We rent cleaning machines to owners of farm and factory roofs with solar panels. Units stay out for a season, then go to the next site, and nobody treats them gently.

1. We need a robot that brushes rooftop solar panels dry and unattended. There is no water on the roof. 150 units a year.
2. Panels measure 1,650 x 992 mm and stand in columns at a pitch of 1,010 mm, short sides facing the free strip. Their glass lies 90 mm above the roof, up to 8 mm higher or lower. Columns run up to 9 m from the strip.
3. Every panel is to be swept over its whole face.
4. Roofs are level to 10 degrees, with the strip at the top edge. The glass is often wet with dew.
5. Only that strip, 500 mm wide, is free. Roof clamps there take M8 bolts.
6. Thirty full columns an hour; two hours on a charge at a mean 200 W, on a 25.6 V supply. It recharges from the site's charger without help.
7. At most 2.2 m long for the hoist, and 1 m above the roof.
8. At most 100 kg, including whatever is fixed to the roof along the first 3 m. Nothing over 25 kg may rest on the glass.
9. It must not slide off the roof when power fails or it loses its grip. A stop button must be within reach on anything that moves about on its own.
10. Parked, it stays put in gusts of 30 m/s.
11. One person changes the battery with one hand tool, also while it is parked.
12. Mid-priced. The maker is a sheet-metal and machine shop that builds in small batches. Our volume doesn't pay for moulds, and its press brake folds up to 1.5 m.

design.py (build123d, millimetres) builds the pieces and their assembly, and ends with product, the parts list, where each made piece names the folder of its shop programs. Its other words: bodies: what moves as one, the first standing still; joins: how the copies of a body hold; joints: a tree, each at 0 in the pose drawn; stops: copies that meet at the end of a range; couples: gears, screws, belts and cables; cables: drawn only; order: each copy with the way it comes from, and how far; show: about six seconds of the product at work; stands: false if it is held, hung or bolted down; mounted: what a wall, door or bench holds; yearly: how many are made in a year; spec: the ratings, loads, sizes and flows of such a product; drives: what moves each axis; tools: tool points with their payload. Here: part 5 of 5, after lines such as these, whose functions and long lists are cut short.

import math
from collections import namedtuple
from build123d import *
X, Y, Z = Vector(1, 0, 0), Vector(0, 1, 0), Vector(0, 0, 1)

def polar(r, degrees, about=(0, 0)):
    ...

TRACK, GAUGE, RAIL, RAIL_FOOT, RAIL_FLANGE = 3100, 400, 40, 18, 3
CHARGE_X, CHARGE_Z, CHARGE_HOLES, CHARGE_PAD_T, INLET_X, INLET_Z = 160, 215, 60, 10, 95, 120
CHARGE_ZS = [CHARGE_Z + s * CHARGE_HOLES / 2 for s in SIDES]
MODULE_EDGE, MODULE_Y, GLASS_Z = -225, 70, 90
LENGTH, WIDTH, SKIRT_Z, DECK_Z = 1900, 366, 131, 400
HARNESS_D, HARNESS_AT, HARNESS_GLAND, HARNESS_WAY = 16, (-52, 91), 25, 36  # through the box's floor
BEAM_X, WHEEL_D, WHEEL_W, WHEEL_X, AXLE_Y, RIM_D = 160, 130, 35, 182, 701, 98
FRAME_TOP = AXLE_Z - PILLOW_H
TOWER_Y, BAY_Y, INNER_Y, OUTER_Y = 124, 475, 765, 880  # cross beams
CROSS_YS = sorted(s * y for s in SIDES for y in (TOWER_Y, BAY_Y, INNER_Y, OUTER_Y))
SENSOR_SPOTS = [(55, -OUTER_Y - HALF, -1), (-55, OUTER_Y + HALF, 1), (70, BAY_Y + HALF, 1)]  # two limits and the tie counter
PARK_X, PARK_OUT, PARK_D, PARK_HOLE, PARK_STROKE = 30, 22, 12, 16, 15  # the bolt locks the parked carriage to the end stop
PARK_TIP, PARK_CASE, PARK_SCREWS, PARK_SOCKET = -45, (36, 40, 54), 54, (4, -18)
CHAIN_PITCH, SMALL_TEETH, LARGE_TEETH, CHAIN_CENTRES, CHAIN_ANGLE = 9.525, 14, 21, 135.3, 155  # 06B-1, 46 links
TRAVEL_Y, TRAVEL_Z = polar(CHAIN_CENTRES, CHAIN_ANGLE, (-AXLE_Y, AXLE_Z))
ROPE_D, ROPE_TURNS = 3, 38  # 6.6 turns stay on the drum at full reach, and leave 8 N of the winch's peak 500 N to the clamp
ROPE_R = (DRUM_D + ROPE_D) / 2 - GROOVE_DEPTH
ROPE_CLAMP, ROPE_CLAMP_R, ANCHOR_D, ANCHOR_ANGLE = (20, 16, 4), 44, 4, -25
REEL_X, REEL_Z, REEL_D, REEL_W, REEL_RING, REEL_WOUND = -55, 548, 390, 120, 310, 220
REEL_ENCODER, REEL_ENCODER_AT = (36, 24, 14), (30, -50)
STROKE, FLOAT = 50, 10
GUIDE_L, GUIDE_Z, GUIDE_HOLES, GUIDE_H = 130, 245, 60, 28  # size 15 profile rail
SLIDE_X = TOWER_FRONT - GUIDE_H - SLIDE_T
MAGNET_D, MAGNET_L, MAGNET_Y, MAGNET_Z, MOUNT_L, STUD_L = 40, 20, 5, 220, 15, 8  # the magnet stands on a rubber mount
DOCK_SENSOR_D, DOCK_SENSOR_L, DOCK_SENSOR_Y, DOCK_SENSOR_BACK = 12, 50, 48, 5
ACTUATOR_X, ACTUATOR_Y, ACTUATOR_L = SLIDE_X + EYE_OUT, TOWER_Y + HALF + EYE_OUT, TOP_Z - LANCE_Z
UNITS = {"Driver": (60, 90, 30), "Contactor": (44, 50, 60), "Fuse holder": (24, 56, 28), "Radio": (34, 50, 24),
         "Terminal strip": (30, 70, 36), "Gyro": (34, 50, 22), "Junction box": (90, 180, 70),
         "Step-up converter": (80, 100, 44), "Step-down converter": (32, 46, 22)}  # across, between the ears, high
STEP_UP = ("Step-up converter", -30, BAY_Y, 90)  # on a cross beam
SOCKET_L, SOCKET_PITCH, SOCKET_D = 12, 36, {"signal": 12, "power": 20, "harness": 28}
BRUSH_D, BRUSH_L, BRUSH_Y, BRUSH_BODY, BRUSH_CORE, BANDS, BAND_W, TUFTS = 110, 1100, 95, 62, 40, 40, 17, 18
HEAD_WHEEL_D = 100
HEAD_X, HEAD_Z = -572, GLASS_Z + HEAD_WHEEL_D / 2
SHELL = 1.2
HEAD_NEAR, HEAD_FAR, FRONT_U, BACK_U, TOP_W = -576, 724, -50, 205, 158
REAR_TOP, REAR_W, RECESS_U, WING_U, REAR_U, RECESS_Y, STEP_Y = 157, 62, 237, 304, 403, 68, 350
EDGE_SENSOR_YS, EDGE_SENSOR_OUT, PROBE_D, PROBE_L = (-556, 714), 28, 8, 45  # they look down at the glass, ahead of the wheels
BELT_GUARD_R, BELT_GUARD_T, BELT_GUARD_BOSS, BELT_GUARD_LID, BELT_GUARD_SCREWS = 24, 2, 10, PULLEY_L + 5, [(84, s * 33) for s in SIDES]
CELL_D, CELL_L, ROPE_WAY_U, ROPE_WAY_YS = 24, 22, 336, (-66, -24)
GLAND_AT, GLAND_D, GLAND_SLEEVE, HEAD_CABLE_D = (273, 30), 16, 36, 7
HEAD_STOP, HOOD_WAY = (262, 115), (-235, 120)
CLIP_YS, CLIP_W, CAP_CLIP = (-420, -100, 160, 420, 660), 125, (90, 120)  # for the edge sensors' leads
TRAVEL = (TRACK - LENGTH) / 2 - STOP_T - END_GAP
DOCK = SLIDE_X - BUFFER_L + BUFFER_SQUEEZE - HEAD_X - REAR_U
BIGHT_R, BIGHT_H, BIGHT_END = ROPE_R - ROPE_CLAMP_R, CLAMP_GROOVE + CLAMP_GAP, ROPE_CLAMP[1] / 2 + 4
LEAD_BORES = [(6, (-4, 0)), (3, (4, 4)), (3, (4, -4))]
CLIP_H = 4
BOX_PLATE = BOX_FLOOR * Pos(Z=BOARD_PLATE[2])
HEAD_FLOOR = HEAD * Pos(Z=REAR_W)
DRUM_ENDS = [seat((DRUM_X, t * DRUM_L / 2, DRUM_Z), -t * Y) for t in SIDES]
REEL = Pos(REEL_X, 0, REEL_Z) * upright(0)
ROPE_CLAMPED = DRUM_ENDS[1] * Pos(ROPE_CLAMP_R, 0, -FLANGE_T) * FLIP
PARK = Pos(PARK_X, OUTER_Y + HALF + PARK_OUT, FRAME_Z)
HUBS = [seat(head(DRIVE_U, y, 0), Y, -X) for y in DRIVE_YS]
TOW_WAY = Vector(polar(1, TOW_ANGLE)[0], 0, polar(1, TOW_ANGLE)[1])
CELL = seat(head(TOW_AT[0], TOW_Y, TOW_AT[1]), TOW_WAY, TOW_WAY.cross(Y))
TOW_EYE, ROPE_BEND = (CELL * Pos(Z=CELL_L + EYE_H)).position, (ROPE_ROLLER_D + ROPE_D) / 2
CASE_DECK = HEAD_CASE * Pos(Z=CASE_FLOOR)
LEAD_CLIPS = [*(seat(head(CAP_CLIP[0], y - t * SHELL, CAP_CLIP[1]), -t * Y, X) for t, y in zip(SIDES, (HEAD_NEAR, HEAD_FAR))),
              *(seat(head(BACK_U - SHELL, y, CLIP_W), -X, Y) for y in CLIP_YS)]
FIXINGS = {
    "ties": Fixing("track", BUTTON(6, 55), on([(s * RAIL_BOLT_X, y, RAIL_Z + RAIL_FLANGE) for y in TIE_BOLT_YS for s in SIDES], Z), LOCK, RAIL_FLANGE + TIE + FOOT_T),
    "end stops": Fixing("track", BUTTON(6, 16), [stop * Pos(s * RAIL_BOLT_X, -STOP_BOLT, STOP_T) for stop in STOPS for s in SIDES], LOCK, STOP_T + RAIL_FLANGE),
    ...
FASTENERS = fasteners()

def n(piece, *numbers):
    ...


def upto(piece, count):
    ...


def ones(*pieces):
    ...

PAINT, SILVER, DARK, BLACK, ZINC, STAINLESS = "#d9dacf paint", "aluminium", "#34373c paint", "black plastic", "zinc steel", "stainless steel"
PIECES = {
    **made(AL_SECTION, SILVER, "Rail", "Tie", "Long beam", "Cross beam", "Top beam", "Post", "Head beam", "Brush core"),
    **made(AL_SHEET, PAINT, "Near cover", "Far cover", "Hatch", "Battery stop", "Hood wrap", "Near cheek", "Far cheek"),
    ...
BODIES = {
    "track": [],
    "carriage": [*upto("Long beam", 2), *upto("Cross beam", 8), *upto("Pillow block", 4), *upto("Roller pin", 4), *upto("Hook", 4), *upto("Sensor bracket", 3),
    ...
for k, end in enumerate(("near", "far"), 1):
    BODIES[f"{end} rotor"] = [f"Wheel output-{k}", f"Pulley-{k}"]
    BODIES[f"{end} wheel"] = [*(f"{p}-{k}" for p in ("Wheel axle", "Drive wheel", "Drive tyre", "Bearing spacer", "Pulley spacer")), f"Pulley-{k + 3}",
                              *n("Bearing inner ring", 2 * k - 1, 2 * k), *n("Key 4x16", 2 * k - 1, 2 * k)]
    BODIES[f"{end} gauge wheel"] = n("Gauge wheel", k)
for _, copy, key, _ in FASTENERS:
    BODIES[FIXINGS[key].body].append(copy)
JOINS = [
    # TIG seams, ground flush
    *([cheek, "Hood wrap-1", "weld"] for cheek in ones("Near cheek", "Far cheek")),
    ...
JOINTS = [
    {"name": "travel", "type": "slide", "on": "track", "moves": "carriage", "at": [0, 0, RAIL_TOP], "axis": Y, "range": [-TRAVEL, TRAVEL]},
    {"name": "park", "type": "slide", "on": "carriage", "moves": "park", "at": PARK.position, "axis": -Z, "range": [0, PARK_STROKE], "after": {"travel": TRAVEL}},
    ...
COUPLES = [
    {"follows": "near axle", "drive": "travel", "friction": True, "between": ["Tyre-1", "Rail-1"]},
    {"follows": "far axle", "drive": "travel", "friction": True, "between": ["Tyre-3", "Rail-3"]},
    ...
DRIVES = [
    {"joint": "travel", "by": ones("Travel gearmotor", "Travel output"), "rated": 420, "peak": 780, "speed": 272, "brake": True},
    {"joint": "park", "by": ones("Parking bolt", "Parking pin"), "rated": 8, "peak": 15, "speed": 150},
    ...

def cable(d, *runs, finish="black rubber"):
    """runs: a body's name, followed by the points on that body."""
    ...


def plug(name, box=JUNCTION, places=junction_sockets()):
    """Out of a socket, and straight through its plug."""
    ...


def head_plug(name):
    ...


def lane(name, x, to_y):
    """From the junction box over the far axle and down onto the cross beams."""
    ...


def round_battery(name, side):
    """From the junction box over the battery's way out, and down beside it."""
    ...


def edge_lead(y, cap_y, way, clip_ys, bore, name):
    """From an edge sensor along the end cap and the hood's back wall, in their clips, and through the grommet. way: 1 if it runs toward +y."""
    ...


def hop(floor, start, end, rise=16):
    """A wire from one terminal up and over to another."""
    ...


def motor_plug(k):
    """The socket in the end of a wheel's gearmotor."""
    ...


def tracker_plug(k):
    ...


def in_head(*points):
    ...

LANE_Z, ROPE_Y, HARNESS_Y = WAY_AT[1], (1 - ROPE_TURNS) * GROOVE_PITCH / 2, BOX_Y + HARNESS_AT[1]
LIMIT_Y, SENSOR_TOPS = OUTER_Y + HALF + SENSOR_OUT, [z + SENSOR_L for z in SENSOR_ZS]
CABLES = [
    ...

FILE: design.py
    cable(ROPE_D, "drum", *((DRUM_ENDS[1] * Pos(*polar(ROPE_R, ANCHOR_ANGLE + angle), z)).position for angle, z in ((-8, 6), (-1, 2), (0, -1), (0, -5), (3, -8.5), (8, -7.8))),
          (ROPE_CLAMPED * Pos(BIGHT_R, BIGHT_END, ROPE_D / 2)).position, finish=BLACK),
    cable(HEAD_CABLE_D, "reel", (-75, 0, 436), "carriage", (-115, 0, 408), (-160, 0, 383), (-205, 8, 376), "head", (-250, 20, 394), (-292, 30, 411), (-322, 30, 392), (-317, 30, 354),
          *in_head((271, 30, 190), *((*GLAND_AT, w) for w in (174, 142, 122, 104)), (268, 23, 82), (246, -4, 72), (220, -44, 74), (212, -80, 80), (216, -108, 87)), *head_plug("head cable")[::-1]),
    # Harness, battery lead, isolator out and back, charging lead and stop button; the charger's lead on the end stop
    cable(HARNESS_D, "carriage", *((HARNESS_AT[0], HARNESS_Y, z) for z in (424, DECK_Z, 366)), (-68, 866, 336), (-115, 862, 326), (-156, 846, 308), (-150, 826, 278), *plug("harness")[::-1]),
    cable(8, "carriage", (-70, 909.5, 214), (-70, 924, 216), (-67, 938, 238), (-60, 932, 272), (-55, 912, 286), *plug("battery")[::-1]),
    cable(8, "carriage", (133, 900, 349), (105, 896, 362), (60, 876, 370), (26, 854, 356), *plug("isolator in")[::-1]),
    cable(8, "carriage", (133, 900, 341), (110, 894, 346), (80, 874, 356), (60, 854, 350), *plug("isolator out")[::-1]),
    cable(6, "carriage", (CHARGE_X, LENGTH / 2 - 5, CHARGE_Z), (CHARGE_X - 2, 932, CHARGE_Z + 2), (140, 922, 240), (95, 924, 276), (62, 914, 287), *plug("charging")[::-1]),
    cable(4, "carriage", (133, 835, 345), (110, 830, 348), (80, 815, 354), (60, 805, 348), *plug("stop")[::-1]),
    cable(6, "track", *((x, TRACK / 2 - y, z) for x, y, z in ((INLET_X + 9, 17, INLET_Z), (126, 14, INLET_Z + 3), (141, 9, 138), (145, 8, 158), (152, 8, CHARGE_ZS[0] - 10)))),
    # Step-up converter, in and out; travel, winch, actuator, reel feed and reel encoder
    cable(12, "carriage", *plug("converter"), (-71, 690, 288), (-66, 570, 274), (-61, 500, 254), (-59, 478, 222), (-59, BAY_Y, FRAME_TOP + UNITS[STEP_UP[0]][2])),
    cable(8, "carriage", *lane("travel", 115, -490), (108, -570, 182), (72, -650, 225), (51, -725, TRAVEL_Z - 1), (49, TRAVEL_Y + 55, TRAVEL_Z)),
    cable(8, "carriage", *lane("winch", 106, -130), (105, -175, 171), (100, -220, 195), (92, -238, 238), (86, -217, 267), (85, -183, 270)),
    cable(6, "carriage", *lane("actuator", 85, 400), (78, 330, 190), (40, 280, 270), (-8, 235, 338), (ACTUATOR_X + 34, ACTUATOR_Y + 20, 350)),
    cable(HEAD_CABLE_D, "carriage", *lane("reel", 135, 400), (136, 310, 185), (132, 230, 270), (127, 165, 322), (124, 106, 334), (115, 80, 372), (85, 80, 450), (25, 90, 515), (-20, 85, 540),
          (-45, REEL_W / 2, REEL_Z)),
    cable(4, "carriage", *lane("reel encoder", 128, 400), (128, 310, 185), (124, 230, 270), (119, 165, 322), (116, 106, 334), (106, 80, 372), (76, 76, 446), (30, 69, 490),
          (REEL * Pos(*REEL_ENCODER_AT) * Pos(REEL_ENCODER[0] / 2, 0, -(REEL_W + REEL_ENCODER[2]) / 2)).position),
    # Magnet, parking bolt and sensors of the carriage
    cable(4, "carriage", *lane("magnet", 94, 80), (78, 45, 168), (45, 22, 168), (10, 14, 180), "lift", (-35, 10, 215), (-58, 7, 250), (-82, 5, 264), (-102, 5, 256),
          (SLIDE_X - MOUNT_L - MAGNET_L / 2, MAGNET_Y, MAGNET_Z + MAGNET_D / 2)),
    cable(4, "carriage", *lane("dock", 99, 80), (82, 58, 167), (48, 49, 167), (12, 48, 180), "lift", (-16, DOCK_SENSOR_Y, 208), (-38, DOCK_SENSOR_Y, MAGNET_Z), (-61, DOCK_SENSOR_Y, MAGNET_Z)),
    cable(4, "carriage", *round_battery("bolt", 1), (127, 921, 150), (112, 921, 128), (80, 921, 124), (PARK * Pos(PARK_CASE[0] / 2 + SOCKET_L, *PARK_SOCKET)).position),
    cable(4, "carriage", *lane("near limit", 122, -490), (122, -620, LANE_Z), (122, -AXLE_Y, LANE_Z), (122, -790, LANE_Z), (118, -865, 174), (92, -902, 186), (60, -917, 176),
          (SENSOR_SPOTS[0][0], -LIMIT_Y, SENSOR_TOPS[0])),
    cable(4, "carriage", *plug("counter"), (-54, 690, 242), (-5, 620, 222), (55, 545, 194), (69, 519, 172), (70, 515, SENSOR_TOPS[2])),
    cable(4, "carriage", *round_battery("far limit", -1), (-124, 920, 157), (-110, 920, 150), (-72, 920, 151), (-59, 920, 147), (SENSOR_SPOTS[1][0], LIMIT_Y, SENSOR_TOPS[1])),
    # In the control box: strip > contactor > fuses > drivers, the returns, the board's supply, outputs and bus, and the harness's cores
    *(cable(4, "carriage", *hop(BOX_PLATE, a, b, rise), finish=colour) for a, b, rise, colour in (
        ((-74, 130, 36), (-68, 50, 60), 42, "red plastic"), ((-68, 21, 60), (-24, 36, 28), 36, "red plastic"), ((-28, 20, 28), (-66, -46, 30), 24, "red plastic"),
        ((-24, 20, 28), (0, -74, 30), 22, "red plastic"), ((-20, 20, 28), (66, -98, 30), 40, "red plastic"), ((-53, 124, 36), (-66, -72, 30), 62, "black rubber"),
        ((-74, 124, 36), (0, -100, 30), 70, "black rubber"), ((-53, 118, 36), (66, -72, 30), 48, "black rubber"), ((-32, 124, 36), (-24, 52, 28), 22, "red plastic"),
        ((-18, 52, 28), (66, 133, 19), 40, "red plastic"), ((-48, 91, 10), (86, 76, 19), 60, "grey plastic"), ((-56, 89, 10), (-66, -98, 30), 95, "grey plastic"),
        ((-52, 87, 10), (0, -126, 30), 105, "grey plastic"), ((-49, 88, 10), (76, -72, 30), 85, "grey plastic"),
        ((2, 76, 19), (-68, 36, 60), 50, "grey plastic"), ((70, 19, 19), (10, -8, 24), 30, "grey plastic"), ((38, -8, 24), (66, -46, 30), 20, "grey plastic"))),
    # In the head: the drivers' supply pair, the step-down converter's lead, and the bus, across the recess and on from unit to unit; the strip's wires in the enclosure
    *(cable(4, "head", *head_plug("drivers"), *in_head((218, -134, 104 + k), (222, -80, 116 + k), (246 + k, -30, 132), (256 + k, 2, 146), (234 + k, 44, 138), (224, 72, 126 + k), (232, 100, 116 + k),
                                                       (246 + k, 112, 104), (247 + k, 112, 92)), finish=colour) for k, colour in ((-2.2, "red plastic"), (2.2, "black rubber"))),
    cable(4, "head", *head_plug("converter"), *in_head((330, -308, 119), (346, -313, 114), (357, -304, 101), (358, -300, REAR_W + UNITS["Step-down converter"][2]))),
    cable(4, "head", *head_plug("bus"), *in_head((219, -96, 124), (216, -40, 138), (216, 60, 140), (240, 104, 126), (270, 112, 108), (275, 112, 92))),
    *(cable(4, "head", *hop(HEAD_FLOOR, a, b, rise), finish=colour) for a, b, rise, colour in (
        ((363, 124, 30), (301, 112, 30), 20, "red plastic"), ((363, 176, 30), (301, 185, 30), 20, "red plastic"), ((279, 185, 30), (331, 280, 22), 30, "grey plastic"))),

    *(cable(4, "head", *hop(CASE_DECK, a, b, rise), finish=colour) for a, b, rise, colour in (
        ((-64, 54, 14), (-20, 66, 36), 18, "red plastic"), ((-64, 18, 14), (0, 66, 36), 22, "red plastic"), ((20, 66, 36), (22, 37, 10), 22, "red plastic"),
        ((-64, -54, 44), (42, -60, 10), 18, "grey plastic"), ((-64, 54, 44), (6, -77, 10), 18, "grey plastic"))),
    # The three motors, then stop button, joint trackers, load cell and edge sensors
    cable(6, "head", *in_head((249, 185, 92), (250, 192, 108), (256, 235, 112), (262, 280, 106)), motor_plug(1)),
    cable(6, "head", *in_head((252, 108, 92), (246, 100, 104), (228, 78, 100), (224, 0, 98), (224, -60, 104), (216, -120, 136), (222, -220, 142),
                              (217, -330, 144), (217, -415, 144), (226, -500, 134), (229, -548, 129), (234, -564, 125), (245, -570, 117), (257, -564, 109)), motor_plug(0)),
    cable(6, "head", *in_head((363, 150, 92), (354, 140, 116), (300, 112, 130), (240, 92, 120), (214, 60, 112), (211, -60, 110), (211, -150, 108), (222, -205, 108), (222, -228, 114),
                              *((u, HOOD_WAY[0], HOOD_WAY[1] + LEAD_BORES[0][1][0]) for u in (209, 201, 190)), (135, -248, 108), (108, -278, 97), (104, -313, 94))),
    cable(4, "head", *in_head((HEAD_STOP[0], 526, HEAD_STOP[1]), (254, 508, 120), (224, 486, 130), (210, 450, 132), (209, 300, 132), (209, 0, 130), (210, -110, 128), (216, -142, 122)), *head_plug("stop")[::-1]),
    cable(4, "head", tracker_plug(0), *in_head((198, -451, 40), (216, -451, 56), (219, -450, 98), (212, -434, 124), (211, -405, 130), (226, -345, 128), (272, -312, 121)), *head_plug("near tracker")[::-1]),
    cable(4, "head", tracker_plug(1), *in_head((232, 557, 51), (236, 540, 76), (218, 500, 108), (210, 450, 122), (209, 300, 122), (209, 0, 120), (209, -120, 98), (214, -174, 90)),
          *head_plug("far tracker")[::-1]),
    cable(3, "head", (CELL * Pos(CELL_D / 2, 0, CELL_L / 2)).position, *in_head((234, -45, 24), (228, -52, 48), (222, -70, 66), (212, -110, 70), (210, -180, 72), (214, -212, 82)), *head_plug("cell")[::-1]),
    cable(3, "head", *edge_lead(EDGE_SENSOR_YS[0], HEAD_NEAR + SHELL + CLIP_H, 1, CLIP_YS[:1], 1, "near edge")),
    cable(3, "head", *edge_lead(EDGE_SENSOR_YS[1], HEAD_FAR - SHELL - CLIP_H, -1, CLIP_YS[:0:-1], 2, "far edge")),
]


# ---- Order of assembly

def put(copies, way=None, travel=120, **words):
    copies = [copies] if isinstance(copies, str) else copies
    return [{"put": copies, **({"from": way, "travel": travel} if way else {}), **words}]


def group(name, *steps):
    return [{"group": name, "steps": [step for some in steps for step in some]}]


def by_way(key, wanted):
    """The copies of a fixing whose piece has the wanted word, gathered by the way that they come from."""
    ways = {}
    for piece, copy, fixing, place in FASTENERS:
        if fixing == key and wanted in piece.lower():
            ways.setdefault(tuple(round(v) for v in place.z_axis.direction), []).append(copy)
    return ways.items()


def nuts(*keys):
    """Hammer nuts drop into their slots and turn; clinch nuts are pressed in from behind."""
    steps = []
    for piece, copy, key, place in FASTENERS:
        if key in keys and "Hammer" in piece:
            steps += put(copy, place.z_axis.direction, 12, turn={"at": place.position, "axis": place.z_axis.direction, "angle": 90})
    return steps + [step for key in keys for way, copies in by_way(key, "clinch") for step in put(copies, way, 10)]


def screws(*keys, clear=5):
    return [step for key in keys for word, travel in (("washer", 10), ("screw", int(FIXINGS[key].screw.split("x")[-1]) + clear), ("lock", 15))
            for way, copies in by_way(key, word) for step in put(copies, way, travel)]


def axle_group(k, end):
    left, right = 2 * k - 1, 2 * k
    sprocket = [put("Key 6x20-1", Z, 10), put("Large sprocket-1", -X, 170), put("Set screw-9", -Z, 20)] if k == 1 else []
    return group(f"{end} axle", put(f"Axle-{k}"), *sprocket,
                 *(put([f"Pillow block-{i}", f"Pillow insert-{i}"], way, 80) for i, way in ((left, -X), (right, X))), put(n("Set screw", left, right), Z, 10),
                 put(n("Key 5x20", left, right), Z, 10), *(put([f"Wheel rim-{i}", f"Tyre-{i}"], way, 40) for i, way in ((left, -X), (right, X))), screws(f"{end} wheels"))


def wheel_drive(k, end):
    """One wheel drive of the head, built on its bracket, which is already on the beam."""
    inner, outer = 2 * k - 1, 2 * k
    return [*group(f"{end} hub", put(f"Wheel hub-{k}"), put([f"Bearing outer ring-{inner}", f"Bearing inner ring-{inner}"], -Y, 15), put(f"Bearing spacer-{k}", Y, 40),
                   put([f"Bearing outer ring-{outer}", f"Bearing inner ring-{outer}"], Y, 15), put(f"Wheel axle-{k}", -Y, 110)),
            *put(f"@{end} hub", -Y, 75), *screws(f"{end} hub"), *put([f"Wheel gearmotor-{k}", f"Wheel output-{k}"], -Y, 40), *screws(f"{end} motor"),
            *put(f"Pulley spacer-{k}", Y, 62), *put(n("Key 4x16", inner, outer), HUBS[k - 1].x_axis.direction, 10),
            *put([f"Pulley-{k}", f"Pulley-{k + 3}"], Y, 56), *put(f"Wheel belt-{k}", in_place="wound"), *screws(f"{end} pulley"),
            *put(f"Belt guard-{k}", Y, 58), *screws(f"{end} belt guard", clear=BELT_GUARD_LID), *put([f"Drive wheel-{k}", f"Drive tyre-{k}"], Y, 34), *screws(f"{end} wheel")]


def sensor_group(k):
    return group(f"sensor {k}", put(f"Sensor bracket-{k}"), put(f"Track sensor-{k}", Z, 40), put(f"Thin nut M18-{2 * k - 1}", Z, 40), put(f"Thin nut M18-{2 * k}", -Z, 35))


def sensor_in(sensor, nut, k):
    return [*put(sensor, -X, 40), *put(f"{nut}-{2 * k - 1}", -X, 35), *put(f"{nut}-{2 * k}", X, 26)]


def gauge_group(k, end, out):
    return [*group(f"{end} gauge", put(f"Gauge arm-{k}"), put([f"Gauge wheel-{k}", f"Gauge sleeve-{k}"], out, 30), screws(f"{end} gauge wheel")), *put(f"@{end} gauge", out, 30),
            *screws(f"{end} gauge arm")]


GUARD_UP = Vector(0, *polar(1, CHAIN_ANGLE - 90))

ORDER = [
    *put(upto("Roof foot", 10)), *put(upto("Tie", 5), Z), *put(upto("Rail", 4), Z), *screws("ties"),
    *put(upto("Module bearer", 2), Z), *(step for k in (1, 2, 3) for step in put([f"Module frame-{k}", f"Module glass-{k}"], Z)),
    *group(
        "carriage",
        put(upto("Long beam", 2)), put(upto("Cross beam", len(CROSS_YS)), Z, 40), screws("cross beams"),
        nuts("pillows", "rollers", "hooks", "sensors", "parking bolt", "motor bracket", "tower foot", "battery", "hood tail", "clamps", "step-up"),
        group("travel drive", put("Motor bracket-1"), put(ones("Travel gearmotor", "Travel output"), X, 45), screws("travel motor"),
              put("Small sprocket-1", -X, 30), put("Set screw-8", -Z, 15), put("Lower guard-1", -GUARD_UP, 60), screws("lower guard")),
        put("@travel drive", Z), screws("motor bracket"),
        axle_group(1, "near"), axle_group(2, "far"), put("@near axle", Z), put("@far axle", Z), screws("pillows"),
        put("Chain-1", in_place="opened"), put("Upper guard-1", GUARD_UP, 60), screws("upper guard"), put(upto("Cable clamp", 4), Z, 20), screws("clamps"),
        put("Step-up converter-1", Z, 20), screws("step-up"),
        *(group(f"roller {k}", put(f"Roller pin-{k}"), put(f"Guide roller-{k}", Z, 40)) + put(f"@roller {k}", -Z, 30) for k in range(1, 5)), screws("rollers"),
        put(upto("Hook", 4), -Z, 70), screws("hooks"),
        *(sensor_group(k) + put(f"@sensor {k}", Z, 80) for k in (1, 2, 3)), screws("sensors"), put(ones("Parking bolt", "Parking pin"), Y, 50), screws("parking bolt"),
        group(
            "tower",
            put("Drum shaft-1"), put("Drum spacer-1", -Y, 100), put(["Key 5x20-5", *n("Key 6x20", 2, 3)], Z, 10),
            put("Drum flange-1", Y, 220), put("Drum barrel-1", Y, 220), put("Drum flange-2", Y, 90), screws("drum"), put("Drum spacer-2", Y, 70),
            put(ones("Wound rope", "Rope end"), in_place="wound"), put("Rope clamp-1", Y, 15), screws("rope clamp"),
            group("near side", put("Post-1"), nuts("near post"), put("Winch plate-1", -Y, 30), screws("near post"), put(ones("Winch gearmotor", "Winch output"), -Y, 30), screws("worm")),
            group("far side", put("Post-2"), nuts("far post"), put("Winch plate-2", Y, 30), screws("far post")),
            put("@near side", -Y, 200), put("Rope keeper-1", X, 40), put("Rope keeper-2", -Z, 80), put(ones("Rope roller", "Roller spindle"), Y, 20),
            put("@far side", Y, 70), screws("keepers"), nuts("guide rails"),
            put(upto("Guide rail", 2), -X, 20), screws("guide rails"), put(upto("Guide block", 2), Z, GUIDE_L)),
        put("@tower", Z, 200), screws("tower foot"),
        group("top beams", put(upto("Top beam", 2)), nuts("top beams", "decks", "upper pivot")), put("@top beams", -X, 380), screws("top beams"),
        put(ones("Flange unit", "Flange insert"), Y, 30), screws("drum bearing"), put("Set screw-5", Z, 10),
        group("lift", put("Lift beam-1"), put("Slide plate-1", X, 20), screws("lift beam"), put(upto("Lance", 2), -X, 30), screws("lances"),
              sensor_in("Dock sensor-1", "Thin nut M12", 1), put("Magnet mount-1", -X, 15), put("Dock magnet-1", -X, 15), put("Pivot sleeve-2", X, 20)),
        put("@lift", -X, 200), screws("guide blocks"), put(upto("Buffer", 2), -X, 15),
        group("actuator", put(ones("Lift actuator", "Actuator rod")), put("Pivot sleeve-1", -Y, 30)), put("@actuator", X, 230), screws("lower pivot", "upper pivot"),
        put("Battery tray-1", Z),
        group("strap", put("Battery strap-1"), nuts("junction"), put("Junction box-1", Z, 20), screws("junction")), put("@strap", Z), screws("battery"),
        group("near cover", put("Near cover-1"), nuts("near hood foot")),
        group("far cover", put("Far cover-1"), nuts("far hood foot", "box", "hatch"), put(ones("Stop button", "Isolator"), X, 60), put(upto("Panel nut", 2), -X, 60),
              put("Charging pad-1", Y, 20), screws("contact"), put("Grommet-1", -X, 10)),
        put("@near cover", Z, 300), put("@far cover", Z, 300), screws("cover ends", "decks"),
        group("reel", put(ones("Reel case", "Reel drum")), put("Reel bracket-1", X, 20), screws("reel")), put("@reel", Z, 300), screws("reel bracket"),
        group("box", put("Control box-1"), put("Grommet-2", -X, 10), put("Vent plug-1", -Y, 15), put("Harness gland-1", -Z, 15), put("Harness nut-1", Z, 15)),
        put("@box", Z),
        group("board plate", put("Board plate-1"), nuts("box units"), put(upto("Standoff", 4), -Z, 15),
              put([*upto("Motor driver", 3), *ones("Contactor", "Fuse holder", "Radio", "Terminal strip")], Z, 20), screws("box units")),
        put("@board plate", Z, 170), screws("box"), put("Controller board-1", Z, 160), screws("box board"), put("Box lid-1", Z, 30), screws("lid"),
        group("hood", put("Hood wrap-1"), put("Near cheek-1", -Y, 30), put("Far cheek-1", Y, 30)), put("@hood", Z, 700), screws("near hood foot", "far hood foot"),
        put(upto("Tail spacer", 2), -Z, 60), screws("hood tail"), put("Battery-1", Y, 220),
        group("hatch", put("Hatch-1"), put("Battery stop-1", -Y, 10), put("Battery pad-1", -Y, 10)), put("@hatch", Y, 60), screws("hatch")),
    *put("@carriage", -Y, TRACK),
    *put("End stop-1", -Y, 100), *put("End stop-2", Y, 100), *screws("end stops"), *put("End buffer-1", Y, 15), *put("End buffer-2", -Y, 15),
    *put("Stud nut-1", -Y, 12), *put("Stud nut-2", Y, 12), *put("Charging contact-1", -Y, 15), *screws("charger"), *put("Charger inlet-1", Y, 25), *put("Panel nut-4", -Y, 25),
    *group(
        "head",
        put("Head beam-2"), nuts("near drive bracket", "far drive bracket", "tray", "tow rear", "far tracker", "brush hood"),
        *(group(f"{end} bracket", put(f"Drive bracket-{k}"), nuts(f"{end} belt guard")) + put(f"@{end} bracket", -Z, 160) for k, end in enumerate(("near", "far"), 1)),
        group("near tracker", put("Tracker arm-1"), put("Joint tracker-1", -Z, 30), screws("near tracker")), put("@near tracker", -Z, 30), screws("near drive bracket", "far drive bracket"),
        wheel_drive(1, "near"), wheel_drive(2, "far"), put("Joint tracker-2", -Z, 30), screws("far tracker"),
        group("near plate", put("Head plate-1"), put(["Flange unit-2", "Flange insert-2"], Y, 30), screws("near brush bearing"),
              put(ones("Brush gearmotor", "Brush output"), Y, 40), screws("brush motor")),
        group("far plate", put("Head plate-2"), put(["Flange unit-3", "Flange insert-3"], -Y, 30), screws("far brush bearing")),
        group("brush", put("Brush core-1"), put("Drive journal-1", -Y, 40), put("Idle journal-1", Y, 40), put("Roller brush-1", Y, BRUSH_L + 50), put("Spring pin-1", Z, 70)),
        put("@near plate", -Y, 200), put("@brush", Y, 100), put("Head beam-1", Z, 50), put("@far plate", Y, 80), screws("head frame"), nuts("hood lugs", "tow front"),
        put(n("Set screw", 6, 7), X, 10), put("Key 4x16-5", Z, 10), put(n("Pulley", 3, 6), -Y, 56), put("Brush belt-1", in_place="wound"), screws("brush pulley", "brush end"),
        put("Brush guard-1", -Y, 45), screws("brush guard"), put(upto("Gauge spacer", 2), -Y, 10), gauge_group(1, "near", -Y), gauge_group(2, "far", Y),
        group("tray", put("Head tray-1"), nuts("rear boxes", "head units", "dock ramps"), put([*upto("Dock guide", 4), *upto("Dock ramp", 2)], -Z, 20), screws("dock guides", "dock ramps"),
              put([*n("Motor driver", 4, 5, 6), *ones("Gyro", "Step-down converter")], Z, 20), screws("head units"),
              group("latch", put("Latch bracket-1"), put("Cable gland-1", Z, 20), put("Gland nut-1", -Z, 20)), put("@latch", Z, 20), screws("latch bracket")),
        put("@tray", -Z, 200), screws("tray"),
        group("tow", put("Tow bracket-1"), put("Load cell-1", TOW_WAY, 20), put("Stud nut-3", -TOW_WAY, 15), put("Eye bolt-1", TOW_WAY, 20)), put("@tow", -Z, 200), screws("tow front", "tow rear"),
        put("Drawbar spring-1", in_place="opened"),
        put("Head enclosure-1", Z, 20), screws("enclosure"), put(["Controller board-2", "Terminal strip-2"], Z, 80), screws("head board", "head strip"),
        put("Enclosure lid-1", Z, 10), screws("enclosure lid"),
        group("brush hood", put("Brush hood-1"), put("End cap-1", -Y, 20), put("End cap-2", Y, 20), put(upto("Hood lug", 2), -Z, 160), put("Lead grommet-1", X, 10),
              put(upto("Lead clip", len(LEAD_CLIPS)), -Z, 140), sensor_in("Edge sensor-1", "Thin nut M8", 1), sensor_in("Edge sensor-2", "Thin nut M8", 2),
              group("nose", put("Roller pin-5"), put(ones("Nose hub", "Nose tyre"), X, 40)), put("@nose", -X, 20), screws("nose")),
        put("@brush hood", Z, 200), screws("brush hood", "hood lugs"),
        group("near box", put("Near box-1"), put("Step plate-1", X, 110)),
        group("far box", put("Far box-1"), put("Step plate-2", X, 110), put("Stop button-2", Y, 60), put("Panel nut-3", -Y, 60)),
        put("@near box", Z, 110), put("@far box", Z, 110), screws("rear boxes")),
    *put("@head", -X, 400),
]

SWEEP, WHEEL_TURN = 1000, -360 / (math.pi * HEAD_WHEEL_D)


def at_work(reach, brush):
    rolled = reach * WHEEL_TURN
    return {"reach": reach, "brush": brush, "near wheel": rolled, "far wheel": rolled, "near gauge wheel": rolled, "far gauge wheel": rolled,
            "rope roller": -math.degrees(reach / ROPE_BEND)}


product = {
    "name": "Rooftop solar panel cleaning robot",
    "yearly": 150,
    "pieces": PIECES,
    "bodies": BODIES,
    "joins": JOINS,
    "joints": JOINTS,
    "stops": [{"joint": "travel", "at": -TRAVEL, "between": ["Button screw M8x20-1", "End buffer-1"]},
              {"joint": "travel", "at": TRAVEL, "between": ["Button screw M8x20-4", "End buffer-2"]},
              {"joint": "reach", "at": -DOCK, "between": ["Near box-1", "Buffer-1"]},
              *({"joint": "lift", "at": z, "between": ones("Actuator rod", "Lift actuator")} for z in (0, STROKE)),
              *({"joint": "park", "at": z, "between": ones("Parking pin", "Parking bolt")} for z in (0, PARK_STROKE))],
    "couples": COUPLES,
    "drives": DRIVES,
    "tools": [{"on": "Roller brush-1", "at": [HEAD_X, BRUSH_Y, GLASS_Z], "payload_kg": 0}],
    "cables": CABLES,
    "order": ORDER,
    "mounted": [*upto("Roof foot", 10), *upto("Module bearer", 2)],
    "stands": False,
    "show": [{"move": at_work(SWEEP, 1800), "seconds": 2, "steady": True}, {"move": at_work(-DOCK, 3600), "seconds": 2, "steady": True},
             {"move": {"lift": STROKE}, "seconds": 0.6}, {"move": {"travel": 505}, "seconds": 1.4}, {"move": {"lift": 0}, "seconds": 0.6},
             {"move": at_work(400, 4680), "seconds": 1.2}],
    "spec": {"grams": 83000, "volts": 25.6, "watts": 200, "run_hours": 2},
}
